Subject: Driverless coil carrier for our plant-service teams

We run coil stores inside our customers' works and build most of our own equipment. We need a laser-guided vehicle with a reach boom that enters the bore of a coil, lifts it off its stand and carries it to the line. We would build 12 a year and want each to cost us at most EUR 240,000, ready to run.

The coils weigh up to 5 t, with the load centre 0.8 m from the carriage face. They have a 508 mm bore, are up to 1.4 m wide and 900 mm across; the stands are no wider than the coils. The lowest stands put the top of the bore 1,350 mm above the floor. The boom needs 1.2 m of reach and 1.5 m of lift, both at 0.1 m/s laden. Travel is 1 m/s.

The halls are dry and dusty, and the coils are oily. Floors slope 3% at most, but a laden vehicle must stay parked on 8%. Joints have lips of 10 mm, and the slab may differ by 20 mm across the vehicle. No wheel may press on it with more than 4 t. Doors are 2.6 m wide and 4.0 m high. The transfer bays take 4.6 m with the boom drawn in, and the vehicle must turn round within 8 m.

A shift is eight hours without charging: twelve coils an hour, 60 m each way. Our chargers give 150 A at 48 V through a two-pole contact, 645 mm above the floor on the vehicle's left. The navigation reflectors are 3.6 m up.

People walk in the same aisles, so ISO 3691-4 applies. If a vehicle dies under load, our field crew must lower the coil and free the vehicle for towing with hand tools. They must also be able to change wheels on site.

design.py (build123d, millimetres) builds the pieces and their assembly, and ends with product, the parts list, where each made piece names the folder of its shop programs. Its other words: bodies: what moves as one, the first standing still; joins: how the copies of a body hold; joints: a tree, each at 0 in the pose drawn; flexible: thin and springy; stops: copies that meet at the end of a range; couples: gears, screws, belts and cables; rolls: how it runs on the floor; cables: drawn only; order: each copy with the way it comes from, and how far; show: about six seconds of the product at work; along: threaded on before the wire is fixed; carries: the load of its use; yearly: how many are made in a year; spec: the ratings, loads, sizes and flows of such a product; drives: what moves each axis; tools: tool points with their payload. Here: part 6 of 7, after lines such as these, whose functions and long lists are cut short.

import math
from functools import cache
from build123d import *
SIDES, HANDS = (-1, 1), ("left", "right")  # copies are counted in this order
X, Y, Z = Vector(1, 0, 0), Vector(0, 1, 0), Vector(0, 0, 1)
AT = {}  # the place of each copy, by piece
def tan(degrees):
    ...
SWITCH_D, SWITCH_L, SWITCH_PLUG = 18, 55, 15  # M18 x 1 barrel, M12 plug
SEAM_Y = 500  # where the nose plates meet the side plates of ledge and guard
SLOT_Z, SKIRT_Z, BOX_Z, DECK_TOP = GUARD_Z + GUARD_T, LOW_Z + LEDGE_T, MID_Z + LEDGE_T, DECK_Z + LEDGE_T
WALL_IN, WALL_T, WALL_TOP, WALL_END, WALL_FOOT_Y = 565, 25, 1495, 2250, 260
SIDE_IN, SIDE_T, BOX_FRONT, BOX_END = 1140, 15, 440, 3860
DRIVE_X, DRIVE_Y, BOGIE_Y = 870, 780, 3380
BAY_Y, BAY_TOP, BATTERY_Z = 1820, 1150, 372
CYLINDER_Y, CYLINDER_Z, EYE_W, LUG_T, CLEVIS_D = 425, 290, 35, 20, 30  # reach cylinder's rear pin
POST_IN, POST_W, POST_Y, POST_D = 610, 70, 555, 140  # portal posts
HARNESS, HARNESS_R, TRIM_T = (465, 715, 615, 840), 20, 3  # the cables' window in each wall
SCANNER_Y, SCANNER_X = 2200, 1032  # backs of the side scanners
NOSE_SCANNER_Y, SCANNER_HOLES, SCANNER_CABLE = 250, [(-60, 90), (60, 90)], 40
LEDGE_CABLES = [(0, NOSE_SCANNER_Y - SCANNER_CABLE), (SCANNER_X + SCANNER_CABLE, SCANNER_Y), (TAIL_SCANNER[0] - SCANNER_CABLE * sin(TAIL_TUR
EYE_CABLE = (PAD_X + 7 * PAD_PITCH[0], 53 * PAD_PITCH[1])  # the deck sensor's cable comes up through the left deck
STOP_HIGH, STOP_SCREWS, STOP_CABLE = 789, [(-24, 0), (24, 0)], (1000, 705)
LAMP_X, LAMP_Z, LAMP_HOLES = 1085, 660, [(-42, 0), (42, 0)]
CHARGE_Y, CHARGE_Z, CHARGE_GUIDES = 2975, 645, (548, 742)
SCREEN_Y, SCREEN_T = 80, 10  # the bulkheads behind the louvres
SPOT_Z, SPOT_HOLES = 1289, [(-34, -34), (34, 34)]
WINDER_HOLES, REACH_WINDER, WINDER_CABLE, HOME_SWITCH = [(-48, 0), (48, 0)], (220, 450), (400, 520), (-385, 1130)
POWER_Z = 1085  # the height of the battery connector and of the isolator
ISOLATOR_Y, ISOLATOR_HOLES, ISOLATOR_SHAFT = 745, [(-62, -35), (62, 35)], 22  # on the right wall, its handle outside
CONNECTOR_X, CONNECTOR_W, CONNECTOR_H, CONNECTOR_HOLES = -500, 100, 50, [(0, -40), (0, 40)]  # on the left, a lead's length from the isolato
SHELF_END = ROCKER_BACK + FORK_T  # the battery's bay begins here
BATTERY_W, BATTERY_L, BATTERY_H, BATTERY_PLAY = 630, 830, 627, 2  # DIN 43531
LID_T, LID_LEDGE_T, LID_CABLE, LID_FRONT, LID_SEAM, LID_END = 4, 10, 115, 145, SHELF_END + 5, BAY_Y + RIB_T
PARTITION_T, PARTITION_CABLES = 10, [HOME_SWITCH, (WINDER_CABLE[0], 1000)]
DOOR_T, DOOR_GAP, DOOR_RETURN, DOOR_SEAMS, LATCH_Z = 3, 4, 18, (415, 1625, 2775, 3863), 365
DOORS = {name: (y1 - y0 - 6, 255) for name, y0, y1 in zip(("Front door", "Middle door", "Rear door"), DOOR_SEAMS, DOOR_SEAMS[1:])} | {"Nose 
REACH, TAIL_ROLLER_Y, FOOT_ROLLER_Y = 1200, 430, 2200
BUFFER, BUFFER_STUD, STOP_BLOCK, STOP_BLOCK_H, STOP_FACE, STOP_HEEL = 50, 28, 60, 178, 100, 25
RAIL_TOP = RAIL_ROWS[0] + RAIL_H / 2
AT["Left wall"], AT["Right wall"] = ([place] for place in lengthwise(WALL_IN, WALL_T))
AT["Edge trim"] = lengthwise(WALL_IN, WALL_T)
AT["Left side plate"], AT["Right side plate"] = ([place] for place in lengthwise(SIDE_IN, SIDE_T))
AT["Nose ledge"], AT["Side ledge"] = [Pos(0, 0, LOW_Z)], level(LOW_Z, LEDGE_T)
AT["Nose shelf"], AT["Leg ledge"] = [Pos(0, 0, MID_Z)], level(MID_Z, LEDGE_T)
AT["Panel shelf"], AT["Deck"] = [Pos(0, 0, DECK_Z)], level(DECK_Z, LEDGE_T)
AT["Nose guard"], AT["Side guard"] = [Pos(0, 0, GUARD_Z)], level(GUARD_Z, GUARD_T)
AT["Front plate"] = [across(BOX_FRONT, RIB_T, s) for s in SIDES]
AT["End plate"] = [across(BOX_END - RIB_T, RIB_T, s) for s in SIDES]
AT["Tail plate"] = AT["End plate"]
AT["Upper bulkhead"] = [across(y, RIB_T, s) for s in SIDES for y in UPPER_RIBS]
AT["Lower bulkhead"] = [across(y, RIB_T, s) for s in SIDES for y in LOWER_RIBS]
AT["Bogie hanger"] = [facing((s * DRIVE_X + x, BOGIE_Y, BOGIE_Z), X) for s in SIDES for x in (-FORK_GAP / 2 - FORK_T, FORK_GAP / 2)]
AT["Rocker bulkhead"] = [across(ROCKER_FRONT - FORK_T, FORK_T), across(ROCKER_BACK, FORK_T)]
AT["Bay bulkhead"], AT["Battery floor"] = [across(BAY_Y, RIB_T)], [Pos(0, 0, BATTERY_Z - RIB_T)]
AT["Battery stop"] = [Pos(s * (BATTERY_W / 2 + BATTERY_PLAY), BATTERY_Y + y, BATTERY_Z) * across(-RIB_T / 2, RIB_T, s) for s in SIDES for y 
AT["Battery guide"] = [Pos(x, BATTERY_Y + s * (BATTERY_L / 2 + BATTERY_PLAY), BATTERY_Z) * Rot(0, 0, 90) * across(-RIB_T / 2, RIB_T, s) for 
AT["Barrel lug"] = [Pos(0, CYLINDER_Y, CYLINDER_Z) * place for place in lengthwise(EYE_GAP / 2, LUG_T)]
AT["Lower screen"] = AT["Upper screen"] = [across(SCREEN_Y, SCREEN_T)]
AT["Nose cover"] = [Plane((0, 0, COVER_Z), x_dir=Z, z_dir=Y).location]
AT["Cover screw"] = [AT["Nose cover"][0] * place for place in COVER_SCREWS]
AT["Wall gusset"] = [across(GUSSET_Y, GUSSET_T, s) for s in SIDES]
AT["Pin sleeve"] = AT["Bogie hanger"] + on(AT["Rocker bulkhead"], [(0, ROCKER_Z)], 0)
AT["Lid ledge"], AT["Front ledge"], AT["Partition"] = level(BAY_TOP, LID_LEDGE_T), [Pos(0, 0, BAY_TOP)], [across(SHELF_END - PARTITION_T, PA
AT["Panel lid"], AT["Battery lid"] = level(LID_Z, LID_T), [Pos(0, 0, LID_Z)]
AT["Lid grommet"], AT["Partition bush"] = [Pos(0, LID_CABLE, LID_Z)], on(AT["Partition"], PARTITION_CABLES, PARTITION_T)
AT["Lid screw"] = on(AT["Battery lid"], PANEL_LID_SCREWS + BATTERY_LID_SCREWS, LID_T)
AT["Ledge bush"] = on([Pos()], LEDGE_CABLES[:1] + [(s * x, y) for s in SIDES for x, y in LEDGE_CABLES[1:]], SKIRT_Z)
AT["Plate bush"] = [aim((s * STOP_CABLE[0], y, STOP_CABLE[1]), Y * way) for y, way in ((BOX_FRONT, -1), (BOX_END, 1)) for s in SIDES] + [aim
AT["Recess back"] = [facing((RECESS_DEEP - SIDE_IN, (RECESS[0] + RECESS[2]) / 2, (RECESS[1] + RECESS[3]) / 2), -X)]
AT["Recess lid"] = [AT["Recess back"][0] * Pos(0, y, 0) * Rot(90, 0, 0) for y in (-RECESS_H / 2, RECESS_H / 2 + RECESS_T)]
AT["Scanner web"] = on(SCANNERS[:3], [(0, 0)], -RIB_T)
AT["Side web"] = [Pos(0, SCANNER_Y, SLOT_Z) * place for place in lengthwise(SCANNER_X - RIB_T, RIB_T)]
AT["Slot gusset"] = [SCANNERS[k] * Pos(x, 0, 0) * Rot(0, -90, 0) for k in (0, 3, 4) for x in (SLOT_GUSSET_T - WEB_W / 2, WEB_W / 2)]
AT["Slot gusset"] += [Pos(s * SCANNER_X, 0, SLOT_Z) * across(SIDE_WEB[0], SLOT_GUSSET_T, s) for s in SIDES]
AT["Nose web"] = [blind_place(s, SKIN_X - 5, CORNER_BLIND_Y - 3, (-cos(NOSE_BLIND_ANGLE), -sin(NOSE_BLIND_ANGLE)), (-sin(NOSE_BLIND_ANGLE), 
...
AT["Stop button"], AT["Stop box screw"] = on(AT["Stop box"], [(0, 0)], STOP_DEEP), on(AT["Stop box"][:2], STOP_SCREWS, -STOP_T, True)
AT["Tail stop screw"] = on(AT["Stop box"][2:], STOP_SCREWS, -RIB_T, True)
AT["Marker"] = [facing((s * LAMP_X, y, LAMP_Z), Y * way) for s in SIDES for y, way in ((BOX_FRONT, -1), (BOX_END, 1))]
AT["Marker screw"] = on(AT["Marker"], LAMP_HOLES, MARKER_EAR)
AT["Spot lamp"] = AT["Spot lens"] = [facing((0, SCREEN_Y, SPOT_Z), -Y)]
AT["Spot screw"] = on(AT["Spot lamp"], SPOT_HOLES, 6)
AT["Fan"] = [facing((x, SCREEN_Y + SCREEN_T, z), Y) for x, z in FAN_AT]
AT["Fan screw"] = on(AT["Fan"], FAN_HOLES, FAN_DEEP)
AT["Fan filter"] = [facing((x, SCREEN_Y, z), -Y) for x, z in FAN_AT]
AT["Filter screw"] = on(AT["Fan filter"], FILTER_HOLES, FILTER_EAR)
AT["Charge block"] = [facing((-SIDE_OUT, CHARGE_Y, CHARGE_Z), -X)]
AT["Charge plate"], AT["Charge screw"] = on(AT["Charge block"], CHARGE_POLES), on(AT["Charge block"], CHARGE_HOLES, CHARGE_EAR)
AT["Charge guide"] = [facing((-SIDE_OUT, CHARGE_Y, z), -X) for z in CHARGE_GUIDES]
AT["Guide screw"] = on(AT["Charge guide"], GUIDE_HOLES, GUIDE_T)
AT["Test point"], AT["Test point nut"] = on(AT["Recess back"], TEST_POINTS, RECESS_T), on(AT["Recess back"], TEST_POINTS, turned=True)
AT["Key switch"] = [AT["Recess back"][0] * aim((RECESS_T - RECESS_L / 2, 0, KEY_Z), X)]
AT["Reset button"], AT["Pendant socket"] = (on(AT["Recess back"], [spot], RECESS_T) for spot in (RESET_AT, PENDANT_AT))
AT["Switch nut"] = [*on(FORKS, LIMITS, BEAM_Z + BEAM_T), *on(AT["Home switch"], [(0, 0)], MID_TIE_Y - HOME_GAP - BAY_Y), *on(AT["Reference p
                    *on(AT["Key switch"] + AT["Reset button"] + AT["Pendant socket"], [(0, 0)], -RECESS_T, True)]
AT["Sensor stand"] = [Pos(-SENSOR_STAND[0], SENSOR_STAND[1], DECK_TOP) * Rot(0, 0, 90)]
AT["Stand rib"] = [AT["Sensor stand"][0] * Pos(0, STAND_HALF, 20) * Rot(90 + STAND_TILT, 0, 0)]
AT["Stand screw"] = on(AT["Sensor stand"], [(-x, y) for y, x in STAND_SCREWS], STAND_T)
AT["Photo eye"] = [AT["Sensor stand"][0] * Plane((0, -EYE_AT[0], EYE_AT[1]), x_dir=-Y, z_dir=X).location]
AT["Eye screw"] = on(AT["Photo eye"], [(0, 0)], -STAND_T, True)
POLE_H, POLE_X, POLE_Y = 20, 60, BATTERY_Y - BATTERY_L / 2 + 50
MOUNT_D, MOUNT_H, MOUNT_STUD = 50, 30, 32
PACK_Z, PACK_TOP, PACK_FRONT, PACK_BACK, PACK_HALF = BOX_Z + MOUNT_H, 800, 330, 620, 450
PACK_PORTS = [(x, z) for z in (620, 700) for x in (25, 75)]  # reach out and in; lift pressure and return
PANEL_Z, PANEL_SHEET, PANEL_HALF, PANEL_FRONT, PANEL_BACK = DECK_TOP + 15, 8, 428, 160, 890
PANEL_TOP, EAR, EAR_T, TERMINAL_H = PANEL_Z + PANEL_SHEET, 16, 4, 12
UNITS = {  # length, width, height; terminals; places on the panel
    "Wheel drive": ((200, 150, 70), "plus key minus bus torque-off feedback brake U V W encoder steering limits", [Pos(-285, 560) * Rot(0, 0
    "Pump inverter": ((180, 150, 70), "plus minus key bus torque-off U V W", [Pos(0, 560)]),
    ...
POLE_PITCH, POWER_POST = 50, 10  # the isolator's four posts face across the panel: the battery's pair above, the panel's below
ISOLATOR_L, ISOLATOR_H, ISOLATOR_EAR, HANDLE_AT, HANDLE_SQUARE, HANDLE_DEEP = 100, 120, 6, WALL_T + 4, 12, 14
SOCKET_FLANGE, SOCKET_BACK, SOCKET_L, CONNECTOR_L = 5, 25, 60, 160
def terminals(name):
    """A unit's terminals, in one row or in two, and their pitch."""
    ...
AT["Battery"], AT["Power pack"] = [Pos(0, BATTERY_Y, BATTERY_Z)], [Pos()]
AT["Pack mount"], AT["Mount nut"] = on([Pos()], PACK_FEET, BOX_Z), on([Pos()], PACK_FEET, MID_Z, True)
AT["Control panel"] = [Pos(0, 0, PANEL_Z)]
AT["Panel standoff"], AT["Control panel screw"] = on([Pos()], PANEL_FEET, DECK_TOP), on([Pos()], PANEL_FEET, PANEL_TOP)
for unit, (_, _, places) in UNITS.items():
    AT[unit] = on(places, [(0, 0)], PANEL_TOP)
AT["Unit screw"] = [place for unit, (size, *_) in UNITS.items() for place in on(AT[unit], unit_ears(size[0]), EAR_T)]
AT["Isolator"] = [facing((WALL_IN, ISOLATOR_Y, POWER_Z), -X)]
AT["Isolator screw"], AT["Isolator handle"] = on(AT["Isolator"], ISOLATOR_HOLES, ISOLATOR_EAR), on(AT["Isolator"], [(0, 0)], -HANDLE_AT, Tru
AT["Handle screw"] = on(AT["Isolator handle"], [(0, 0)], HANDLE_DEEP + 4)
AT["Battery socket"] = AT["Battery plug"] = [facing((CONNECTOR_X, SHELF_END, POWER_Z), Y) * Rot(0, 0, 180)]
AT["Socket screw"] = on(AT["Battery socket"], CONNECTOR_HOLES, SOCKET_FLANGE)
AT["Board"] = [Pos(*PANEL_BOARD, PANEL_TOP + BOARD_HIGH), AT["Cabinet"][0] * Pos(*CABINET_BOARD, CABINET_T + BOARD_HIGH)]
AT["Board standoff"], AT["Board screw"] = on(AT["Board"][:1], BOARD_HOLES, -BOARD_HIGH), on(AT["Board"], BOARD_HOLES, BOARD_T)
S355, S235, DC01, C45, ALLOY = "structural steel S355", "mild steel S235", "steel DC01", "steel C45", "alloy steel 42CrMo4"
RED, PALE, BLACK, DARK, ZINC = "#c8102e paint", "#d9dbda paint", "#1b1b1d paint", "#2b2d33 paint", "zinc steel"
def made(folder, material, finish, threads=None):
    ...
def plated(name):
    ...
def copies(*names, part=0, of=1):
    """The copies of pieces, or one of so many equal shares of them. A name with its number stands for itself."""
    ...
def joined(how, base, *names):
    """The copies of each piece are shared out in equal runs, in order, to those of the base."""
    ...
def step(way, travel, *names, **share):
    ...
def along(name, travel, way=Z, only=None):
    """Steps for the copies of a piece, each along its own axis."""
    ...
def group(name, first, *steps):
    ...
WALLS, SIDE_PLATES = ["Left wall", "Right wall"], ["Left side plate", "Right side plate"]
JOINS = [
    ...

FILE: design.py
    *joined("weld", "Side ledge", "Lower bulkhead", "Tail plate", "Side web"), *joined("weld", "Leg ledge", "Bogie hanger"), *joined("weld", "Tail plate", "Bogie hanger"),
    *joined("weld", ["Bogie hanger", "Rocker bulkhead"], "Pin sleeve"), *joined("weld", "Side guard", "Side web"), *joined("weld", "Deck", "Wall gusset"), *joined("weld", "Battery floor", "Battery stop", "Battery guide"), *joined("weld", ["Rocker bulkhead-2", "Bay bulkhead"], "Battery guide"),
    *joined("weld", "Nose ledge", "Barrel lug", "Side ledge", "Scanner web-1", "Slot gusset-1", "Slot gusset-2", *copies("Door stay", part=3, of=4), *copies("Web post")[:4]),
    *joined("weld", "Nose guard", "Side guard", "Scanner web-1", "Slot gusset-1", "Slot gusset-2", *copies("Web post")[:4], "Web post-5", "Web post-8"), *joined("weld", "Left side plate", "Recess back"), *joined("weld", "Recess back", "Recess lid"),
    *([copy, f"Side ledge-{1 + (place.position.X > 0)}", "weld"] for name in ("Door stay", "Web post", "Scanner web", "Slot gusset") for copy, place in zip(copies(name), AT[name]) if place.position.Y > SEAM_Y),
    *([copy, f"Side guard-{1 + (place.position.X > 0)}", "weld"] for name in ("Web post", "Scanner web", "Slot gusset") for copy, place in zip(copies(name), AT[name]) if place.position.Y > SEAM_Y),
    *joined("weld", "Nose ledge", "Web post-5", "Web post-8"),
    *([copy, f"Side ledge-{1 + (place.position.X > 0)}" if place.position.Y > SEAM_Y else "Nose ledge-1", "press"] for copy, place in zip(copies("Door pin"), AT["Door pin"])),
    *(join for which, slats in (("Lower", copies("Slat")[:7]), ("Upper", copies("Slat")[7:])) for join in joined("weld", f"{which} louvre frame", f"{which} slat carrier")
      + [[slat, carrier, "weld"] for slat in slats for carrier in copies(f"{which} slat carrier")]),
    *joined("weld", "Rocker plate", "Rocker web", "Cross web"), *joined("weld", "Rocker cap", "Rocker web", "Cross web"), *(join for web in copies("Rocker web") for join in joined("weld", web, "Cross web")),
    *joined("weld", "Pivot boss-3", "Rocker web"), *joined("weld", ["Pivot boss-1", "Pivot boss-2"], "Inner cheek", "Outer cheek"),
    *joined("weld", "Inner cheek", "Axle keeper"), *joined("press", "Motor plate", "Fork dowel"), *joined("press", "Bearing plate", "Pull-out dowel"), *joined("press", ["Lower rail"] * 2, "Stop dowel"),
    *joined("press", "Pivot boss", "Pivot bush"), *joined("glue", "Motor housing", "Stator"), *joined("press", "Motor shaft", "Rotor", "Motor bearing inner"),
    *joined("glue", "Motor shaft", "Encoder hub"),
    *joined("press", "Reducer carrier", "Hub dowel"), *joined("press", "Reducer drum", "Drum bearing inner"), *joined("press", "Load hub", "Taper cup", "Wheel seal"),
    *(join for upright in copies("Upright") for join in joined("weld", upright, "Foot plate", "Mast tie-1", "Anchor plate", "Head ring")),
    *joined("weld", "Upright", "Trolley plate", "Brace", "Head gusset"), *joined("weld", "Head ring-2", "Head gusset"), *joined("weld", "Trolley plate", "Brace"), *joined("weld", "Head web", "Head ring"), *joined("weld", "Cross plate", "Brace"),
    *joined("weld", "Mast tie-2", "Anchor plate", "Trolley plate"), *joined("weld", "Anchor plate", "Trolley plate"), *joined("weld", "Mast tie-1", "Rod lug", "Foot plate"),
    *joined("weld", ["Trolley plate"] * 2, "Reach stub"), *joined("weld", ["Carriage side"] * 2, "Lift stub"),
    *joined("press", "Reach stub", "Reach roller core"), *joined("press", "Lift stub", "Lift roller core", "Thrust pad"), *joined("press", "Sheave", "Sheave bearing outer"),
    *joined("weld", "Face plate", "Carriage side", "Carriage anchor", "Shear key"), *joined("weld", "Carriage anchor", "Carriage side"),
    *(join for end in ("Boom flange", "Tip cap") for join in joined("weld", end, "Top bar", "Low bar", "Boom web")), *joined("weld", "Top bar", "Boom web"), *joined("weld", "Low bar", "Boom web"),
    *joined("weld", "Post", "Post pad"), *joined("weld", "Beam", "Beam cap", "Portal cheek"), *joined("weld", "Sensor stand", "Stand rib"), *joined("weld", "Tray", "Chain guide"),
    *joined("snap", ["Reach stub", "Lift stub"], "Roller clip"), *joined("snap", "Clevis pin", "Clevis clip"), *joined("snap", "Sheave axle", "Sheave clip"), *joined("snap", "Sheave", "Bore clip"),
    *joined("snap", "Front ledge", "Lid grommet"), *joined("snap", "Beam", "Beam grommet"),
    *joined("snap", ["Nose ledge", "Side ledge-1", "Side ledge-1", "Side ledge-2", "Side ledge-2"], "Ledge bush"), *joined("snap", ["Front plate", "End plate", "Bay bulkhead"], "Plate bush"), *joined("snap", WALLS, "Edge trim"),
    *joined("snap", "Partition", "Partition bush"), *joined("snap", "Left rear tread", "Deck grommet"), *joined("snap", "Fork disc", "Disc bush"), *joined("clamp", "Accumulator", "Accumulator clamp"),
    *joined("rests", "Battery floor", "Battery"),
]

# ---------------------------------------------------------------- order of assembly


def drive_unit(k):
    mine, inward = {"part": k, "of": 2}, X * -SIDES[k]
    n, own = k + 1, lambda *names: copies(*names, **mine)
    bearing = lambda j: [f"Motor bearing inner-{2 * k + j}", f"Motor bearing outer-{2 * k + j}"]
    return [
        group(f"rotor {n}", own("Motor shaft"), step(inward, 150, "Rotor", **mine), step(-inward, 80, *bearing(1)), step(inward, 100, *bearing(2)), step(Z, 20, "Key", **mine)),
        group(f"shield {n}", own("End shield"), step(-inward, 30, "Wave washer", **mine)),
        group(f"hub {n}", own("Reducer carrier", "Reducer drum", "Reducer input"), step(inward, 30, "Hub dowel", **mine)),
        group(f"wheel {n}", own("Drive rim", "Drive tyre")),
        group(f"terminal box {n}", own("Terminal box"), step(Z, 50, "Motor socket", **mine), step(-Z, 35, "Socket nut", **mine)),
        group(f"motor {n}", own("Motor housing"), step(inward, 100, "Stator", **mine), step(inward, 200, f"@rotor {n}"), step(inward, 100, f"@shield {n}"), step(inward, 40, "Shield screw", **mine),
              step(inward, 60, f"@terminal box {n}"), step(inward, 80, "Terminal box screw", **mine),  # the leads are clamped in their sockets before the lid goes on
              step(inward, 20, "Terminal lid", **mine), step(inward, 20, "Terminal lid screw", **mine), step(inward, 80, "Friction plate", "Brake", "Brake disc", **mine), step(inward, 80, "Brake screw", **mine),
              step(inward, 40, "Encoder", "Encoder hub", **mine), step(inward, 30, "Encoder screw", **mine)),
        group(f"disc {n}", own("Fork disc"), step(Z, 30, "Disc bush", **mine)),
        group(f"turntable {n}", own("Slewing gear", "Slewing race"), step(-Z, 20, f"@disc {n}"), step(-Z, 60, "Gear screw", **mine), step(Z, 20, "Stop cam", part=k, of=3), step(Z, 30, "Cam screw", part=k, of=3)),
        group(f"drive unit {n}", own("Motor plate"),
              step(-inward, 150, f"@hub {n}"), step(inward, 60, "Hub screw", **mine), step(inward, 100, f"@motor {n}"), step(inward, 120, "Motor screw", **mine),
              step(-inward, 200, f"@wheel {n}"), step(-inward, 150, "Wheel screw", **mine),
              step(-inward, 40, "Drum bearing inner", "Drum bearing outer", **mine), step(-inward, 40, "Bearing plate", **mine), step(-inward, 10, "Retainer", **mine), step(-inward, 30, "Retainer screw", **mine),
              step(Z, 30, "Fork dowel", **mine), step(Z, 60, f"@turntable {n}"), step(Z, 120, "Pull-out dowel", **mine), step(Z, 120, "Dowel cover", **mine), step(Z, 120, "Fork screw", **mine), step(Z, 15, "Motor plug", **mine)),
    ]


def bogie(k):
    out, wheels = X * SIDES[k], (2 * k, 2 * k + 1)
    ends = lambda travel, names, w: [step(out * s, travel, *(f"{name}-{2 * w + j}" for name in names)) for j, s in ((1, -1), (2, 1))]
    return [
        *(group(f"load wheel {w + 1}", [f"Load hub-{w + 1}", f"Load tyre-{w + 1}"], *ends(50, ["Taper cup", "Taper cone"], w), *ends(20, ["Wheel seal"], w), step(-out, 30, f"Wheel spacer-{w + 1}")) for w in wheels),
        group(f"bogie {k + 1}", [f"Pivot boss-{k + 1}"], step(-out, 40, f"Inner cheek-{k + 1}"), step(out, 40, f"Outer cheek-{k + 1}"), step(-out, 20, f"Axle keeper-{k + 1}"), *ends(80, ["Pivot bush"], k), *(step(-Z, 300, f"@load wheel {w + 1}") for w in wheels),
              step(-out, 280, "Load axle", part=k, of=2), step(out, 70, "Setting sleeve", part=k, of=2), step(out, 30, "Locknut", part=k, of=2)),
    ]


def both_sides(travel, *names):
    """One step a side, from outside, for pieces whose copies lie left and right."""
    return [step(X * s, travel, *(copy for name in names for copy in on_side(name, s))) for s in SIDES]


def on_side(name, side):
    return [copy for copy, place in zip(copies(name), AT[name]) if place.position.X * side > 0]


def rail_fixings(upper):
    """Shims, washers and bolts of the upper rails, or of those below them."""
    row = lambda name: [copy for copy, place in zip(copies(name), AT[name]) if (place.position.Z > RAIL_TOP) == upper]
    return [step(Z, 130, *row("Rail shim")), *along("Rail washer", 5, only=row("Rail washer")), *along("Rail bolt", 70, only=row("Rail bolt"))]


FIRST = lambda *names: copies(*names, part=0, of=2)
SECOND = lambda *names: copies(*names, part=1, of=2)
ORDER = [
    # the chassis weldment
    {"put": copies("Side ledge")}, step(-Y, 50, "Nose ledge"), step(Z, 50, *WALLS), step(Z, 1400, "Rocker bulkhead", "Bay bulkhead"), step(Z, 1400, "Barrel lug", "Battery floor"), step(Z, 800, "Battery stop", "Battery guide"),
    step(Z, 400, "Lower bulkhead", "Tail plate", "Door stay"), step(Z, 400, "Bogie hanger"), *along("Pin sleeve", 30), step(-Y, 700, "Nose shelf"), step(Z, 1100, "Leg ledge"), step(Z, 1100, "Upper bulkhead", "Front plate", "End plate"),
    group("left side", ["Left side plate"], step(X, 50, "Recess back"), step(X, 150, "Recess lid")), step(-X, 200, "@left side"), step(X, 50, "Right side plate"), step(Z, 700, "Deck"), step(Z, 700, "Wall gusset"),
    step(-Y, 150, "Lower screen"), step(Z, 700, "Panel shelf"), step(Z, 700, "Upper screen", "Partition"), step(Z, 400, "Lid ledge"), step(Z, 400, "Front ledge"), step(Z, 150, "Rail seat"), step(-Y, 200, "Nose cover"),
    step(-Z, 50, "Scanner web", "Side web", "Web post"), step(-Z, 150, "Slot gusset"), step(-Z, 50, "Side guard"), step(-Z, 50, "Nose guard"),
    *along("Ledge bush", 25), *along("Plate bush", 16), step(X, 35, "Edge trim-1"), step(-X, 35, "Edge trim-2"),
    step(Z, 15, "Lid grommet"), *along("Partition bush", 15), *along("Cover screw", 20), step(Z, 30, "Door pin"),
    # running gear
    *drive_unit(0), *drive_unit(1), *bogie(0), *bogie(1),
    group("rocker", ["Rocker plate"], step(Z, 50, "Rocker web"), step(Z, 200, "Cross web"), step(Y, 250, "Pivot boss-3"), step(Z, 50, "Rocker cap"), step(-Y, 80, "Pivot bush-5"), step(Y, 80, "Pivot bush-6"),
          step(-Z, 20, "Stop cam", part=2, of=3), step(-Z, 30, "Cam screw", part=2, of=3),
          step(-Z, 60, "@drive unit 1"), step(-Z, 60, "@drive unit 2"), step(Z, 200, "Race screw"), step(Z, 100, "Gearmotor", "Gearmotor shaft", part=0, of=2), step(Z, 100, "Gearmotor", "Gearmotor shaft", part=1, of=2),
          step(Z, 50, "Gearmotor screw"), step(-Z, 80, "Pinion"), step(-Z, 20, "End washer"), step(-Z, 40, "Pinion screw"), step(Z, 220, "Limit switch"), step(Z, 200, *copies("Switch nut")[:4])),
    step(-Z, 900, "@rocker"), step(-Z, 500, "@bogie 1"), step(-Z, 500, "@bogie 2"), *along("Pivot pin", 330),
    *({"put": [f"Keeper-{n}"], "path": [[0, 0, 30], list(way * 300)]} for n, way in ((1, -X), (2, X), (3, Y))), *along("Keeper screw", 300),
    # portal
    *(group(f"post {n}", [f"Post-{n}"], step(X * -s, 30, f"Post pad-{n}")) for n, s in zip((1, 2), SIDES)), step(Z, 700, "@post 1"), step(Z, 700, "@post 2"), *along("Portal washer", 300), *along("Portal bolt", 300),
    group("beam", ["Beam"], *both_sides(20, "Beam cap"), *along("Portal cheek", 20), step(Z, 15, "Beam grommet"), step(Z, 20, "Navigator", "Navigator window"), step(Z, 30, "Navigator screw"), step(-Z, 50, "Aerial"), step(Z, 20, "Camera")),
    step(Z, 300, "@beam"), step(Y, 20, "Rear cheek"), *along("Cheek screw", 30),
    *(group(f"lamps {k + 1}", [f"Lamp bracket-{k + 1}"], *({**put, "put": put["put"] + [copy.replace("Tower", lens) for copy in put["put"] for lens in LENSES]} for put in along("Tower", 20, only=copies("Tower", part=k, of=2))),
            *along("Tower screw", 15, only=copies("Tower screw", part=k, of=2))) for k in range(2)),
    step(-X, 100, "@lamps 1"), step(X, 100, "@lamps 2"), *along("Lamp bracket screw", 30), *along("Lamp bracket top screw", 30),
    # supply and control
    group("power pack", ["Power pack"], step(-Z, 30, "Pack mount")), {"put": ["@power pack"], "path": [[0, 0, MOUNT_STUD + 1], [0, -700, 0]]}, step(-Z, 30, "Mount nut"),
    step(Y, 300, "Fan"), step(Y, 300, "Fan screw"), step(Z, 30, "Panel standoff"),
    {"put": ["Isolator-1"], "path": [[-200, 0, 0], [0, 0, 600]]}, step(-X, 150, "Isolator screw"), step(X, 30, "Isolator handle"), step(X, 30, "Handle screw"),
    {"put": ["Battery socket-1"], "path": [[0, 60, 0], [300, 0, 0], [0, 0, 600]]}, step(Y, 80, "Socket screw"),
    group("panel", ["Control panel"], step(Z, 20, *UNITS), step(Z, 20, "Unit screw", "Board standoff"), step(Z, 20, "Board-1"), step(Z, 20, *FIRST("Board screw"))),
    {"put": ["@panel"], "path": [[0, 0, 10], [0, 10, 0], [0, 0, 700]]}, step(Z, 30, "Control panel screw"), step(Y, 80, "Home switch"), step(-Y, 50, "Switch nut-5"), step(Y, 20, "Winder-1"), step(Y, 30, *FIRST("Winder screw")), step(Z, 1200, "Battery"),
    {"put": ["Battery plug-1"], "path": [[0, 80, 0], [300, 0, 0], [0, 0, 600]]}, step(Z, 400, "Battery lid"), step(Z, 20, *SECOND("Lid screw")),
    *(group(f"stop {n}", [f"Reach stop-{n}"], *along("Buffer", 40, only=[f"Buffer-{n}"])) for n in range(1, 5)),
    *(group(f"rail {k + 1}", [f"Lower rail-{k + 1}"], step(Z, 30, *on_side("Stop dowel", s)), step(Z, 30, f"@stop {k + 1}"), step(Z, 30, f"@stop {k + 3}"), step(-Z, 90, *on_side("Reach stop screw", s))) for k, s in enumerate(SIDES)),
    step(Z, 400, "@rail 1"), step(Z, 400, "@rail 2"), step(Z, 100, "Leg rail"), *rail_fixings(False), *along("Leg rail bolt", 100),
    # mast
    *(group(f"anchor {n}", [f"Chain anchor-{n}"], step(-Z, 90, f"Anchor locknut-{n}")) for n in range(1, 5)),

    group("carriage", ["Face plate"], step(-Y, 30, "Carriage side"), step(-Y, 300, "Carriage anchor"), step(Y, 20, "Shear key"), *along("Lift stub", 40),
          *(step(X * s, 50, f"Lift roller core-{n}", f"Lift roller-{n}") for n, s in zip(range(1, 5), SIDES * 2)), *along("Roller clip", 20, only=SECOND("Roller clip")), *along("Pad shim", 20), *along("Thrust pad", 20),
          step(Z, 120, "@anchor 3"), step(Z, 120, "@anchor 4"), step(-Z, 40, *SECOND("Anchor nut")), step(-Z, 20, "Wire end-2"), step(-Y, 60, "Load sensor"), step(-Y, 40, "Sensor nut-2")),
    *(group(f"sheave {n}", [f"Sheave-{n}"], step(X * -s, 70, f"Sheave bearing inner-{n}", f"Sheave bearing outer-{n}"), step(X * -s, 25, f"Bore clip-{n}")) for n, s in zip((1, 2), SIDES)),
    group("crosshead", ["Crosshead"], step(X, 220, "Sheave axle"), *along("Inner spacer", 110), step(-X, 110, "@sheave 1"), step(X, 110, "@sheave 2"), *along("Outer spacer", 50), *along("Sheave clip", 20)),
    group("mast", ["Foot plate"], step(Z, 20, "Upright"), step(-Y, 40, "Mast tie-1", "Anchor plate"), step(-Y, 20, "Rod lug"), step(-Z, 20, "Mast tie-2"), step(-Y, 300, "Head ring-1"), step(Z, 20, "Head web"),
          step(Z, 250, "Head ring-2"), step(-Y, 20, "Head gusset"), *both_sides(20, "Trolley plate"), step(Z, 200, "Cross plate"), *both_sides(20, "Brace"), *along("Reach stub", 40),
          *(step(X * s, 60, f"Reach roller core-{n}", f"Reach roller-{n}") for n, s in zip(range(1, 5), SIDES * 2)), *along("Roller clip", 20, only=FIRST("Roller clip")),
          {"put": copies("Ram barrel", "Ram rod"), "path": [[0, 0, 40], [0, 400, 0]]}, step(-Z, 20, "Ram washer"), step(-Z, 60, "Ram foot screw"), step(Z, 60, "Ram screw"),
          step(Z, 20, "Winder-2"), step(Z, 30, *SECOND("Winder screw")), step(-Y, 20, "Wire end-1"),
          step(Z, 300, *FIRST("Stop bar")), *along("Stop bar screw", 60, only=FIRST("Stop bar screw")), step(Z, 1600, "@carriage"),
          step(Z, 1000, "@crosshead"),  # the rod is turned into its thread
          *({"put": [f"@anchor {n}"], "path": [[0, 0, 120], [0, -400, 0]]} for n in (1, 2)), step(-Z, 40, *FIRST("Anchor nut")), {"put": copies("Chain"), "in_place": "threaded"},
          group("guard", ["Chain guard"], step(-Y, 10, "Flag"), step(-Y, 20, "Flag screw")), step(Z, 700, "@guard"), step(Z, 40, "Guard screw"),
          step(Z, 100, *SECOND("Stop bar")), *along("Stop bar screw", 60, only=SECOND("Stop bar screw")),
          group("left rail", ["Slim rail-1"], step(Y, 10, "Reference plate"), step(Y, 20, "Reference screw"), step(-Y, 60, "Reference sensor"), step(-Y, 40, "Switch nut-6")), step(-Y, 150, "@left rail"), step(-Y, 100, "Slim rail-2"),
          step(-Z, 70, "Slim rail screw"), step(Z, 90, "Slim rail guide"), step(-Y, 20, "Cabinet bar"),
          group("valves", ["Valve shelf"], step(Z, 10, "Valve block"), step(-Z, 30, "Valve screw"), step(Z, 30, "Accumulator", "Pressure sensor"), step(Z, 30, "Charging cap")), step(-Y, 100, "@valves"), step(-Y, 30, "Bar screw"),
          step(Z, 130, "Accumulator clamp"), step(-Y, 20, "Clamp screw"),
          step(-Y, 200, "Cabinet"), step(-Y, 150, "Cabinet screw"), step(-Y, 150, "Board-2"), step(-Y, 150, *SECOND("Board screw")), step(-Y, 30, "Cabinet door"), step(-Y, 30, "Cabinet lock")),
    step(Y, 1500, "Reach barrel", "Reach rod"), step(Z, 65, *FIRST("Shim")), step(X, 100, "Clevis pin-1"), *along("Clevis clip", 20, only=FIRST("Clevis clip")),
    {"put": ["@mast"], "path": [[0, REACH / 2, 0], [0, 0, STOP_BLOCK_H + 12], [0, 3100, 0]]}, step(Z, 100, "Upper rail"), *rail_fixings(True),  # a crane brings the mast in over its stops, and sets it down at half reach
    step(Z, 65, *SECOND("Shim")), step(X, 100, "Clevis pin-2"), *along("Clevis clip", 20, only=SECOND("Clevis clip")),
    group("boom", ["Boom flange"], step(Y, 20, "Low bar"), step(Z, 20, "Boom web"), step(Z, 20, "Top bar"), step(Y, 20, "Tip cap"), step(Z, 20, "Wear strip"), step(Z, 30, "Wear screw"), *both_sides(20, "Boom panel"),
          *along("Panel screw", 20), group("tip", ["Tip cover"], step(-Y, 20, "Tip sensor"), step(-Y, 70, "Sensor nut-1")), step(Y, 80, "@tip"), step(Y, 30, "Tip screw")),
    step(Y, 100, "@boom"), step(Y, 10, "Boom washer"), step(Y, 90, "Boom bolt"),
    # cable way, fittings and covers
    step(-Y, 50, "Key switch"), {"put": ["Switch nut-7"], "path": [[0, 40, 0], [100, 0, 0], [0, 0, 250]]}, step(-X, 150, "Test point", "Reset button", "Pendant socket"),
    {"put": copies("Test point nut", "Switch nut-8", "Switch nut-9"), "path": [[40, 0, 0], [0, 0, 250]]},
    *(step(Y, 20, f"Stop box-{n}", f"Stop button-{n}") for n in (3, 4)), {"put": copies("Tail stop screw"), "path": [[0, -200, 0], [0, 0, 200]]},
    *(step(X * s, 700, f"{hand} front tread", f"{hand} rear tread") for s, hand in zip(SIDES, ("Left", "Right"))), step(Z, 30, "Tread screw", "Deck grommet"),
    step(-X, 30, "Tray holder"), step(-X, 30, "Holder bolt"), group("tray", ["Tray"], step(Z, 70, "Chain guide")), step(Z, 30, "@tray"), step(Z, 20, "Tray screw"), step(Z, 20, "Drag arm"), step(Z, 30, "Arm screw"), step(Z, 20, "Drag end"), step(Z, 60, "Fixed end screw", "Moving end screw"), step(-Z, 20, "Fixed end nut"),
    step(-Y, 400, "Drag chain"), step(-X, 30, "Basket"), step(-X, 60, "Basket screw"), *along("Scanner", 150), *along("Scanner screw", 30),
    *(group(f"stop button {n}", [f"Stop hanger-{n}"], *({**put, "put": [f"Stop box-{n}", f"Stop button-{n}"]} for put in along("Stop box", 20, only=[f"Stop box-{n}"])),
            *along("Stop box screw", 20, only=copies("Stop box screw", part=n - 1, of=2))) for n in (1, 2)),
    step(-Z, 30, "@stop button 1"), step(-Z, 30, "@stop button 2"), step(-Z, 100, *FIRST("Hanger screw")), step(-Z, 100, *SECOND("Hanger screw")), *along("Marker", 30), *along("Marker screw", 30), step(-Y, 100, "Spot lamp", "Spot lens"), step(-Y, 100, "Spot screw"), step(-Y, 60, "Fan filter"), step(-Y, 60, "Filter screw"),
    step(-X, 50, "Charge block", "Charge plate"), step(-X, 20, "Charge guide"), step(-X, 150, "Charge screw", "Guide screw"),
    group("stand", ["Sensor stand"], step(-X, 10, "Stand rib"), step(Y, 10, "Photo eye"), step(-Y, 20, "Eye screw")), step(Z, 20, "@stand"), step(Z, 30, "Stand screw"),
    *(put for web in ("Nose web", "Corner web", "Tail web") for put in along(web, 40, -Z)), *along("Web screw", 20),
    step(-Y, 400, "Skirt post"), step(-Y, 400, "Post shim"), step(Z, 60, "Post bolt"), step(-Z, 200, "Post screw"),
    *({"put": put["put"], "path": [[0, 0, DOOR_GAP - 0.5], [50 * v for v in put["from"]]]} for door in DOORS for put in along(door, 50, -Z)), *along("Door latch", 30),
    *(group(f"{which} louvre", [f"{which} louvre frame"], step(-Y, 20, f"{which} slat carrier"), step(-Y, 20, *slats)) for which, slats in (("Lower", copies("Slat")[:7]), ("Upper", copies("Slat")[7:]))),
    step(-Y, 100, "@Lower louvre"), step(-Y, 100, "@Upper louvre"), step(-Y, 100, "Louvre screw"),
    *({"put": [f"Panel lid-{n}"], "path": [[0, 0, 15], [-250 * s, 0, 0], [0, 360, 0], [0, 0, 900]]} for n, s in zip((1, 2), SIDES)), step(Z, 20, *FIRST("Lid screw")),
]

# ---------------------------------------------------------------- cables and hoses where covers hide them
# Ties and hose clamps, one every 300, are left out

SHEATH, HOSE, POWER = "black rubber", "#202124 rubber", "#d96a1e plastic"
LEAD = {25: 10, 35: 11, 70: 15, 95: 17, 120: 20}  # flexible single cores: mm2, diameter
BOARD_PLUGS = {"supply": (-60, -38), "valve supply": (-38, -38), "valves": (-12, -38), "outputs": (38, -38), "bus": (-58, 38), "encoder": (-36, 38), "inputs": (14, 38)}
PLUG_PITCH, PLUG_HIGH, LANE_Z, UNDER_SHELF = {"valves": 10, "inputs": 15}, 10, 1085, 1478
TROLLEY_LANE, CROSSING = -370, 1450  # the mast's lines keep to its side, so that the battery can pass
GLAND_Y = SLIM_FACE - BAR_T - GLAND_Z


def cable(d, finish, *way):
    """A cable round corners (x, y, z) or (x, y, z, radius). A body's name holds for the corners after it."""
    body, corners = "chassis", []
    for item in way:
        if isinstance(item, str):
            body = item
        else:
            x, y, z, *radius = item
            corners.append((body, Vector(x, y, z), radius[0] if radius else 4 * d))
    ways = [(b[1] - a[1]).normalized() for a, b in zip(corners, corners[1:])]
    through = []
    for k, (body, corner, radius) in enumerate(corners):
        a, b = ways[max(k - 1, 0)], ways[min(k, len(ways) - 1)]
        back = radius * tan(a.get_angle(b) / 2)
        for point, heading in ((corner - a * back, a), (corner + b * back, b)):
            if not through or (point - Vector(through[-1][1])).length > 1:
                through.append([body, [round(v, 1) for v in point], [round(v, 4) for v in heading]])
    return {"d": d, "finish": finish, "through": through}


def spot(name, x, y, z, number=1):
    return (AT[name][number - 1] * Pos(x, y, z)).position

def terminal(unit, name, number=1):
    return spot(unit, *terminals(unit)[0][name], UNITS[unit][0][2] + TERMINAL_H, number)


def plug(which, k=0, number=1):
    x, y = BOARD_PLUGS[which]
    return spot("Board", x + PLUG_PITCH.get(which, 0) * k, y, BOARD_T + PLUG_HIGH, number)


def above(point, z=LANE_Z):
    return point.X, point.Y, z


def link(d, finish, a, b, z=LANE_Z):
    """From one terminal to another."""
    radius = min(4 * d, math.hypot(a.X - b.X, a.Y - b.Y) / 2)
    return cable(d, finish, a, (*above(a, z), radius), (*above(b, z), radius), b)


def to_leg(start, side, lane, row):
    """From a terminal down through the shelf to the wall's window."""
    x, y, z = side * (527 - 22 * row), HARNESS[0] + 18 + 19 * lane, HARNESS[3] - 22 - 25 * row
    return start, above(start, LANE_Z - 10 * row), (x, y, LANE_Z - 10 * row), (x, y, z)


def down_leg(start, side, lane, row, x):
    """The same, and on to a lane along the leg."""
    *way, (_, y, z) = to_leg(start, side, lane, row)
    return *way, (_, y, z), (side * x, y, z)


def run(d, finish, way, *rest):
    """Along the leg at the height of the way's last corner, to the y of the next corner."""
    x, _, z = way[-1]
    return cable(d, finish, *way, (x, tuple(rest[0])[1], z), *rest)


def under_panel(start, x, z):
    """From a terminal down past the panel's front edge."""
    return start, above(start), (x, PANEL_FRONT - 10, LANE_Z), (x, PANEL_FRONT - 10, z)


def through_chain(lane, y, to):
    """Up the wire tray at y, through the cable chain to the mast's arm, and along the trolley to the y of to."""
    x, low, high, nose = DRAG_X + lane, DRAG_Z - DRAG_R, DRAG_Z + DRAG_R, DRAG_Y - DRAG_R
    return ((-615, y, 1435), (x, y - 30, 1435), (x, FIXED_END + 130, low), (x, FIXED_END + 10, low), "bend", (x, FIXED_END - REACH / 2 - 30, low), (x, nose, low, DRAG_R), (x, nose, high, DRAG_R),
            (x, MOVING_END - 30, high), "mast", (x, MOVING_END + 10, high), (x, 1010 - lane, high), (TROLLEY_LANE + lane, 1010 - lane, high), (TROLLEY_LANE + lane, to, high))


def into_cabinet(gland, end):
    """From under the valve shelf to a plug of the mast's board."""
    x, y = GLANDS[gland], GLAND_Y
    return (x, y, UNDER_SHELF), (x, y, CABINET_Z + 70), (end.X, y, end.Z), end


def out_of_cabinet(gland, start):
    return "mast", *into_cabinet(gland, start)[::-1]


def over_sheave(side, gland, k):
    """From an input of the mast's board over a sheave's cable groove, to the back of the carriage."""
    x, near, far, top = side * CABLE_GROOVE_X, RAM_Y - CHAIN_R, RAM_Y + CHAIN_R, SHEAVE_Z + CHAIN_R
    return (*out_of_cabinet(gland, plug("inputs", k, 2)), (x, 1820, UNDER_SHELF), (x, near, UNDER_SHELF), "ram", (x, near, top, CHAIN_R), (x, far, top, CHAIN_R), "carriage", (x, far, BOOM_EYE_Z), (x, FACE_Y - 60, BOOM_EYE_Z))


SAFETY, STRIP, SPLITTER, MAIN_BEND = "Safety controller", "Terminal strip", "Bus splitter", 3 * LEAD[120]
CABLES = []
for s, finish, end in zip(SIDES, (SHEATH, POWER), (terminal("Minus bar", "in"), terminal("Fuse", "in"))):
    pole, x, y = Vector(s * POLE_X, POLE_Y, BATTERY_Z + BATTERY_H + POLE_H), CONNECTOR_X - s * POLE_PITCH / 2, ISOLATOR_Y - s * POLE_PITCH / 2
    plug_y, turn, post_x = SHELF_END + CONNECTOR_L, 210 + 30 * s, WALL_IN - ISOLATOR_H - POWER_POST
    low, high = (POWER_Z + way * POLE_PITCH / 2 for way in SIDES)
    CABLES += [  # battery to plug; socket to isolator, a metre with a bend for slack; isolator to the panel
        cable(LEAD[120], finish, pole, (*above(pole, POWER_Z), MAIN_BEND), (pole.X - 240, plug_y + turn, POWER_Z), (x, plug_y + turn, POWER_Z), (x, plug_y, POWER_Z)),
        cable(LEAD[120], finish, (x, SHELF_END - SOCKET_BACK, POWER_Z), (x, y, POWER_Z, MAIN_BEND), (-380, y, POWER_Z), (-280, y, high), (post_x, y, high)),
        cable(LEAD[120], finish, (post_x, y, low), (end.X + 77, y, low, MAIN_BEND), (*above(end, low), MAIN_BEND), end),
    ]
CABLES += [
    # 48 V on the panel
    link(LEAD[120], POWER, terminal("Fuse", "main"), terminal("Contactor", "in")), link(LEAD[120], POWER, terminal("Contactor", "out"), terminal("Drive fuse", "in")),
    link(LEAD[95], POWER, terminal("Drive fuse", "pump"), terminal("Pump inverter", "plus")), link(LEAD[95], SHEATH, terminal("Minus bar", "pump"), terminal("Pump inverter", "minus")),
    link(LEAD[35], POWER, terminal("Charging contactor", "plus"), terminal("Fuse", "charging")), link(LEAD[35], SHEATH, terminal("Charging contactor", "minus"), terminal("Minus bar", "charging")),
    link(6, POWER, terminal("Fuse", "converter"), terminal("Converter", "plus")), link(6, SHEATH, terminal("Minus bar", "converter"), terminal("Converter", "minus")),
    link(6, POWER, terminal("Fuse", "logic"), terminal("Precharge unit", "in"), LANE_Z - 55), link(6, POWER, terminal("Precharge unit", "out"), terminal("Drive fuse", "precharge"), LANE_Z - 55),
    link(5, POWER, terminal("Precharge unit", "pump"), terminal("Pump inverter", "key"), LANE_Z - 55),
    *(cable(LEAD[70], POWER, start, above(start), (455, y, LANE_Z), (455, y, 770, 50), (400, y, 770)) for phase, y in zip("UVW", (440, 457, 474)) for start in [terminal("Pump inverter", phase)]),
    # 24 V and signals on the panel
    link(6, SHEATH, terminal("Converter", "computer"), terminal("Computer", "supply")), link(6, SHEATH, terminal("Converter", "safety"), terminal(SAFETY, "supply")), link(6, SHEATH, terminal("Converter", "board"), plug("supply")),
    link(6, SHEATH, terminal("Computer", "radio"), terminal("Radio", "computer")), link(6, SHEATH, terminal("Computer", "safety"), terminal(SAFETY, "computer")),
    link(6, SHEATH, terminal("Computer", "bus"), terminal(SPLITTER, "computer")), link(6, SHEATH, terminal(SAFETY, "bus"), terminal(SPLITTER, "safety")), link(6, SHEATH, plug("bus"), terminal(SPLITTER, "board")),
    link(6, SHEATH, terminal(SAFETY, "contactor"), terminal("Contactor", "coil")), link(5, SHEATH, terminal(SAFETY, "mirror"), terminal("Contactor", "mirror")), link(5, SHEATH, terminal(SAFETY, "precharge"), terminal("Precharge unit", "coil")),
    link(6, SHEATH, terminal(SAFETY, "torque-off"), terminal("Pump inverter", "torque-off")), link(6, SHEATH, terminal(SAFETY, "brakes"), terminal("Brake relay", "control")), link(6, SHEATH, terminal(SAFETY, "reach-valve"), plug("valve supply")),
    link(10, SHEATH, plug("outputs"), terminal(STRIP, "board"), LANE_Z - 45), link(5, SHEATH, terminal(STRIP, "charging"), terminal("Charging contactor", "coil")),
    # the drives' bus
    *(link(6, SHEATH, a, b, LANE_Z - 45) for line in [(terminal("Computer", "drives"), terminal("Wheel drive", "bus"), terminal("Pump inverter", "bus"), terminal("Wheel drive", "bus", 2))] for a, b in zip(line, line[1:])),
    # reach valve, spot lamp, nose scanner, home switch and the encoders' wires
    cable(6, SHEATH, *under_panel(plug("valves"), 50, 770), (50, (PACK_FRONT + PACK_BACK) / 2 - 100, 770)),
    cable(6, SHEATH, terminal(STRIP, "spot"), above(terminal(STRIP, "spot")), (0, LID_CABLE, LANE_Z), (0, LID_CABLE, SPOT_Z), (0, SCREEN_Y, SPOT_Z)),
    cable(7, SHEATH, *under_panel(terminal(SAFETY, "nose"), -30, 400), (0, NOSE_SCANNER_Y - SCANNER_CABLE, 280), (0, NOSE_SCANNER_Y - SCANNER_CABLE, SLOT_Z + SCANNER_TOP)),
    cable(5, SHEATH, plug("inputs"), above(plug("inputs"), HOME_SWITCH[1]), (HOME_SWITCH[0], SHELF_END - 100, HOME_SWITCH[1]), spot("Home switch", 0, 0, SWITCH_L + SWITCH_PLUG)),
    cable(6, SHEATH, plug("encoder"), above(plug("encoder")), *((WINDER_CABLE[0], y, z) for y, z in ((620, PARTITION_CABLES[1][1] + 30), (860, PARTITION_CABLES[1][1]), (1750, PARTITION_CABLES[1][1]), (1750, WINDER_CABLE[1]), (1874, WINDER_CABLE[1]), (1874, 340))), spot("Winder", 0, -110, 42), spot("Winder", 0, -70, 42)),
    cable(1, "steel", spot("Winder", 0, 0, WINDER_H), "mast", spot("Wire end", 0, 0, WIRE_END)),
    cable(1, "steel", "mast", spot("Winder", 0, 0, WINDER_H, 2), "carriage", spot("Wire end", 0, 0, WIRE_END, 2)),
]
for k, s in enumerate(SIDES):
    n, hand, fork = k + 1, HANDS[k], f"{HANDS[k]} steering"
    drive, safety = lambda name: terminal("Wheel drive", name, n), lambda name: terminal(SAFETY, f"{hand}-{name}")
    in_fork = lambda u, v, z: (FORKS[k] * Pos(u, v, z)).position
    (gland, tail_gland), fan = (spot("Stop box", 0, -STOP_BOX / 2 - 20, 22, box) for box in (n, n + 2)), spot("Fan", 0, 0, FAN_DEEP - 2, n)
    tail_x, tail_y = s * LEDGE_CABLES[2][0], LEDGE_CABLES[2][1]

    def into_fork(finish, name, start, lane, row, near, *rest):
        """Down the steering axis, where steering only twists it, through the grommet in the fork's disc, and on to its plug."""
        (d, v), way = DISC_CABLES[name], down_leg(start, s, lane, row, DRIVE_X - near[0])
        return cable(d, finish, *way, above(in_fork(*near, 0), way[-1][2]), "rocker", in_fork(*near, 700), fork, in_fork(*near, 585), in_fork(DISC_SLOT_X, v, 490), in_fork(DISC_SLOT_X, v, rest[0].Z), *rest)

    def to_side_socket(socket):
        """Over the motor, and down beside the terminal box."""
        x, y, z = socket
        out = math.copysign(105, x)
        return [(AXLES[k] * Pos(*corner)).position for corner in ((out, 170, z - 60), (out, 170, z), (out, y, z), socket)]

    CABLES += [
        link(LEAD[70], POWER, terminal("Drive fuse", hand), drive("plus")), link(LEAD[70], SHEATH, terminal("Minus bar", hand), drive("minus")),
        link(5, POWER, terminal("Precharge unit", hand), drive("key"), LANE_Z - 55), link(6, SHEATH, drive("brake"), terminal("Brake relay", f"{hand}-drive"), LANE_Z - 55),
        link(6, SHEATH, terminal(SAFETY, "torque-off"), drive("torque-off"), LANE_Z - 30), link(6, SHEATH, drive("feedback"), safety("feedback"), LANE_Z - 15),
        cable(4, SHEATH, terminal("Converter", "fans"), above(terminal("Converter", "fans")), (fan.X, 170, LANE_Z), (fan.X, 170, fan.Z), fan),
        # the drive unit: the motor's three phases, brake and encoder through the slewing ring; steering motor; limit switches
        *(into_fork(POWER, phase, drive(phase), 4 + j, 2, (11 * (j - 1), 0), spot("Motor plug", 0, *PLUG_OUTLET[::-1], 3 * k + j + 1)) for j, phase in enumerate("UVW")),
        *(cable(LEAD[25], POWER, fork, spot("Stator", x, LEAD_Y, STACK_TO + 11, n), (*spot("Stator", x, LEAD_Y, SOCKET_Z, n), 3 * LEAD[25]), spot("Motor socket", 0, 0, 16 - SOCKET_CLAMP, 3 * k + j + 1)) for j, x in enumerate(PHASES)),
        into_fork(SHEATH, "brake", terminal("Brake relay", hand), 6, 1, (4, -10), *to_side_socket(BRAKE_SOCKET)),
        into_fork(SHEATH, "encoder", drive("encoder"), 6, 0, (-4, 10), *to_side_socket(ENCODER_SOCKET)),
        cable(12, POWER, *down_leg(drive("steering"), s, 3, 2, 905), (s * 905, 800, 768), "rocker", spot("Gearmotor", 0, -130, 230, n), spot("Gearmotor", 0, -75, 230, n)),
        *(cable(5, SHEATH, *down_leg(drive("limits"), s, 5, j, abs(top.X)), "rocker", above(top, 818 - 25 * j), top) for j in (0, 1) for top in [spot("Limit switch", 0, 0, SWITCH_L + SWITCH_PLUG, 2 * k + j + 1)]),
        # scanners, stop buttons and lamps
        run(7, SHEATH, down_leg(safety("side"), s, 4, 0, 740), (s * (SCANNER_X + SCANNER_CABLE - 150), SCANNER_Y, 700), (s * (SCANNER_X + SCANNER_CABLE), SCANNER_Y, 600), (s * (SCANNER_X + SCANNER_CABLE), SCANNER_Y, SLOT_Z + SCANNER_TOP)),
        run(7, SHEATH, down_leg(safety("tail"), s, 4, 1, 660), (s * 660, 2800, 410), (s * 660, 3200, 410), (tail_x, tail_y, 410), (tail_x, tail_y, SLOT_Z + SCANNER_TOP)),
        cable(6, SHEATH, *down_leg(safety("stop"), s, 2, 1, 800), (s * STOP_CABLE[0], 521, STOP_CABLE[1]), (s * STOP_CABLE[0], 390, STOP_CABLE[1]), above(gland, STOP_CABLE[1]), gland),
        run(6, SHEATH, down_leg(safety("tail-stop"), s, 0, 1, 705), (s * 745, 3550, 793), (s * STOP_CABLE[0], 3750, STOP_CABLE[1]), (*above(tail_gland, STOP_CABLE[1]), 18), tail_gland),
        cable(5, SHEATH, *down_leg(terminal(STRIP, f"{hand}-front"), s, 1, 1, 800), (s * LAMP_X, 502, LAMP_Z), (s * LAMP_X, BOX_FRONT, LAMP_Z)),
        run(5, SHEATH, down_leg(terminal(STRIP, f"{hand}-rear"), s, 3, 1, 720), (s * 760, 3600, 793), (s * LAMP_X, 3750, LAMP_Z), (s * LAMP_X, BOX_END, LAMP_Z)),
        *(cable(5, SHEATH, *down_leg(terminal(STRIP, f"{hand}-tower-{j + 1}"), s, 3 + j, 0, 660), (s * 660, POST_Y + 8 * j - 4, 1000), (s * 660, POST_Y + 8 * j - 4, TOWER_Z + TOWER_CABLE), spot("Tower", 0, TOWER_CABLE, -38, 2 * k + 1 + (j ^ k)),
                spot("Tower", 0, TOWER_CABLE, 0, 2 * k + 1 + (j ^ k))) for j in (0, 1)),
        # aerials, the lift valves' coils, and the two runs of each lift chain
        cable(5, SHEATH, *down_leg(terminal("Radio", hand), -1, 1 + k, 0, 637 + 8 * k), (-637 - 8 * k, POST_Y - 25, 1000), (-637 - 8 * k, POST_Y - 25, BEAM_LOW + 45), spot("Aerial", 0, 0, -45, n), spot("Aerial", 0, 0, -12, n)),
        cable(6, SHEATH, *out_of_cabinet(("raise", "lower")[k], plug("valves", k, 2))[:-1], (s * GLANDS["lower"], GLAND_Y, VALVE_Z + 60), (s * 120, VALVE_Y - 25 * s, VALVE_Z + 32, 18), spot("Valve block", -120, -25, 32, n)),
        cable(2 * LINK_R, "blackened steel", "mast", spot("Chain anchor", 0, 0, ANCHOR_H, n), "ram", (s * CHAIN_X, RAM_Y - CHAIN_RUN, SHEAVE_Z - (NOSE_LINKS - 0.5) * CHAIN_PITCH - LINK_R)),
        cable(2 * LINK_R, "blackened steel", "carriage", spot("Chain anchor", 0, 0, ANCHOR_H, n + 2), "ram", (s * CHAIN_X, RAM_Y + CHAIN_RUN, SHEAVE_Z - (FAR_LINKS - 0.5) * CHAIN_PITCH - LINK_R)),
    ]
CABLES += [
    # portal
    cable(7, SHEATH, *down_leg(terminal("Computer", "navigator"), 1, 2, 0, POST_X), (POST_X, POST_Y - 25, 1000), (POST_X, POST_Y - 25, BEAM_LOW + 35), (NAV_CABLE, POST_Y, BEAM_LOW + 35), (NAV_CABLE, POST_Y, PORTAL_TOP + 60, 21), spot("Navigator", NAV_D / 2 + 12, 0, 60)),
    cable(5, SHEATH, *down_leg(terminal("Computer", "camera"), 1, 1, 0, 635), (635, POST_Y + 25, 1000), (635, POST_Y + 25, BEAM_LOW + 15), (CAMERA_X, POST_Y + 25, BEAM_LOW + 50), (CAMERA_X, POST_Y + 25, PORTAL_TOP + 30), spot("Camera", 0, 25, 30)),
    # left leg: charging, key switch, reset button, pendant socket, deck sensor and test points
    *(run(LEAD[35], finish, down_leg(terminal("Charging contactor", pole), -1, 1 + j, 2, 780 + 20 * j), (-900, CHARGE_Y, end.Z), end) for j, (finish, pole) in enumerate(((SHEATH, "minus-plate"), (POWER, "plus-plate")))
      for end in [spot("Charge plate", 0, 0, -SIDE_T - 15, j + 1)]),
    run(5, SHEATH, down_leg(terminal(SAFETY, "key"), -1, 0, 2, 760), spot("Key switch", 0, 0, -100), spot("Key switch", 0, 0, -35)),
    *(run(d, SHEATH, down_leg(terminal(SAFETY, word), -1, 5 + j, 3, 765 + 10 * j), spot(name, 0, 0, -120), spot(name, 0, 0, -35))
      for j, (d, word, name) in enumerate(((5, "reset", "Reset button"), (7, "pendant", "Pendant socket")))),

    run(5, SHEATH, down_leg(plug("inputs", 1), -1, 0, 0, 755), (-EYE_CABLE[0], EYE_CABLE[1], 818), (-EYE_CABLE[0], EYE_CABLE[1], DECK_TOP + 40),
        *((AT["Photo eye"][0] * EYE_HEAD * Pos(-10, y, 0)).position for y in (72, 25))),
    *(cable(5, HOSE, (30 + 20 * j, PACK_FRONT, 570), (30 + 20 * j, 290 - 8 * j, 570), (-500, 290 - 8 * j, 570), (-500, 590, 724), (-690 - 8 * j, 590, 724), (-690 - 8 * j, end.Y, end.Z), end)
      for j in range(3) for end in [spot("Test point", 0, 0, -TEST_STUD, j + 1)]),
    # reach cylinder
    *(cable(14, HOSE, (x, PACK_FRONT - 20, z), (x, 230, z), (lane, 230, CYLINDER_Z), *(((lane, y - 220, CYLINDER_Z), (56, y - 100, CYLINDER_Z)) if lane > 56 else ()), (56, y - 14, CYLINDER_Z))
      for (x, z), lane, y in zip(PACK_PORTS, (56, 105), (CYLINDER_Y + port for port in REACH_PORTS))),
    # to the mast: pressure and return; standing supply, bus and the valves' switched supply
    *(cable(18, HOSE, (x, PACK_FRONT - 20, z), (x, 225 - 20 * j, z), (-490, 225 - 20 * j, 729), (-490, 440 + 30 * j, 729), (-690 + 20 * j, 640 + 10 * j, 729), (-690 + 20 * j, 950, 729), (-615, 1200, 729), (-615, y, 729),
            *through_chain(lane, y, CROSSING), (end.X, CROSSING + 110 - 80 * j, end.Z), end)
      for j, ((x, z), lane, y) in enumerate(zip(PACK_PORTS[2:], (-24, -3), (1460, 1439))) for end in [Vector(SIDES[j] * VALVE_X, VALVE_Y - 77 + 8 * (j == 0), VALVE_Z + 32)]),
    *(cable(9, SHEATH, *down_leg(start, -1, j, 3, 650 - 10 * j), (10 * j - 650, 1100, 743), (-615, 1250, 743), (-615, y, 743), *through_chain(lane, y, CROSSING - 200), (TROLLEY_LANE + lane, CROSSING - lane, UNDER_SHELF),
            (GLANDS[gland], CROSSING - lane, UNDER_SHELF), *into_cabinet(gland, plug(which, 0, 2)))
      for j, (start, gland, which, lane, y) in enumerate(((terminal("Converter", "mast"), "supply", "supply", 14, 1420), (terminal(SPLITTER, "mast"), "bus", "bus", 26, 1408), (terminal(SAFETY, "lift-valves"), "valves", "valve supply", 38, 1396)))),
    # on the mast: the pipes between the valves and to the ram; sensors
    *(cable(14, "stainless steel", "mast", spot("Valve block", 92, 0, 32, k + 1), (s * 425, VALVE_Y, VALVE_Z + 32), (s * 425, VALVE_Y, UNDER_SHELF), (s * PIPE_X, VALVE_Y, UNDER_SHELF), (s * PIPE_X, PIPE_Y, UNDER_SHELF),
            (s * PIPE_X, PIPE_Y, RAM_PORT_Z), (s * 80, RAM_Y - 75, RAM_PORT_Z), (s * 16, RAM_Y - 75, RAM_PORT_Z)) for k, s in enumerate(SIDES)),
    cable(6, SHEATH, *out_of_cabinet("encoder", plug("encoder", 0, 2)), (18 - PIPE_X, 1800, UNDER_SHELF), (18 - PIPE_X, PIPE_Y, UNDER_SHELF), (18 - PIPE_X, PIPE_Y, 700), (18 - PIPE_X, 1880, 640), (LIFT_WINDER[0], 1880, 600),
          (LIFT_WINDER[0], 2020, 600), (LIFT_WINDER[0], 2020, MAST_FOOT + 42), spot("Winder", 0, -70, 42, 2)),
    cable(5, SHEATH, *out_of_cabinet("reference", plug("inputs", 0, 2)), (GLANDS["reference"], 1830, UNDER_SHELF), (-215, 1830, 1600), (-215, 1830, 2800), (-215, 1760, 2860), (REFERENCE_X, 1760, 2880), (REFERENCE_X, 1760, REFERENCE_Z), spot("Reference sensor", 0, 0, SWITCH_L + SWITCH_PLUG)),
    cable(5, SHEATH, *out_of_cabinet("pressure", plug("inputs", 3, 2))[:-1], *((x, y, VALVE_Z + z) for x, y, z in ((GLANDS["pressure"], GLAND_Y, 60), (130, 1665, 60), (188, 1665, 60), (188, 1690, 190), (VALVE_X, VALVE_Y, 190))),
          spot("Pressure sensor", 0, 0, PRESSURE_H)),
    cable(6, SHEATH, *over_sheave(-1, "load", 1), (-CABLE_GROOVE_X, FACE_Y - 60, LOAD_EYE_Z), (0, FACE_Y - 60, LOAD_EYE_Z), spot("Load sensor", 0, 0, SWITCH_L + SWITCH_PLUG)),
    cable(6, SHEATH, *over_sheave(1, "tip", 2), (0, FACE_Y - 60, BOOM_EYE_Z), *((0, BOOM_END - 620 + 90 * j, BOOM_EYE_Z + 75 * way) for j, way in enumerate((0, 1, -1, 1, -1, 0))),  # slack, for the cover to come off
          spot("Tip sensor", 0, 0, SWITCH_L + SWITCH_PLUG)),
]

product = {
    "name": "Laser-guided reach vehicle with boom",
    "yearly": 12,
    "pieces": {
        "Left wall": made("left_wall", S355, RED),
        "Right wall": made("right_wall", S355, RED),
        "Nose ledge": made("nose_ledge", S355, RED),
        "Side ledge": made("side_ledge", S355, RED),
        "Nose shelf": made("nose_shelf", S355, RED),
        "Leg ledge": made("leg_ledge", S355, RED),
        "Deck": made("deck", S355, RED),
        "Panel shelf": made("panel_shelf", S355, RED),
        "Nose guard": made("nose_guard", S355, RED),
        "Side guard": made("side_guard", S355, RED),
        "Left side plate": made("left_side_plate", S355, RED),
        "Right side plate": made("right_side_plate", S355, RED),
        "Front plate": made("front_plate", S355, RED),
        "End plate": made("end_plate", S355, RED),
        "Tail plate": made("tail_plate", S355, RED),
        "Upper bulkhead": made("upper_bulkhead", S355, RED),
        "Lower bulkhead": made("lower_bulkhead", S355, RED),
        "Bogie hanger": made("bogie_hanger", S355, RED),
        "Rocker bulkhead": made("rocker_bulkhead", S355, RED),
        "Bay bulkhead": made("bay_bulkhead", S355, RED),
        "Battery floor": made("battery_floor", S355, RED),
        "Barrel lug": made("barrel_lug", S355, RED),
        "Lower screen": made("lower_screen", S355, BLACK),
        "Upper screen": made("upper_screen", S355, BLACK),
        "Wall gusset": made("wall_gusset", S355, RED),
        "Lid ledge": made("lid_ledge", S355, RED),
        "Front ledge": made("front_ledge", S355, RED),
        "Partition": made("partition", S355, RED),
        "Recess lid": made("recess_lid", S355, RED),
        "Scanner web": made("scanner_web", S355, RED),
        "Side web": made("side_web", S355, RED),
        "Slot gusset": made("slot_gusset", S355, RED),
        "Nose cover": made("nose_cover", S355, RED),
        "Cover screw": plated("ISO7380 M5x8"),
        "Recess back": made("recess_back", S235, RED),
        "Battery stop": made("battery_stop", S355, RED),
        "Battery guide": made("battery_guide", S355, RED),
        "Web post": made("web_post", S235, RED),
        "Door stay": made("door_stay", S235, RED),
        "Panel lid": made("panel_lid", S355, RED),
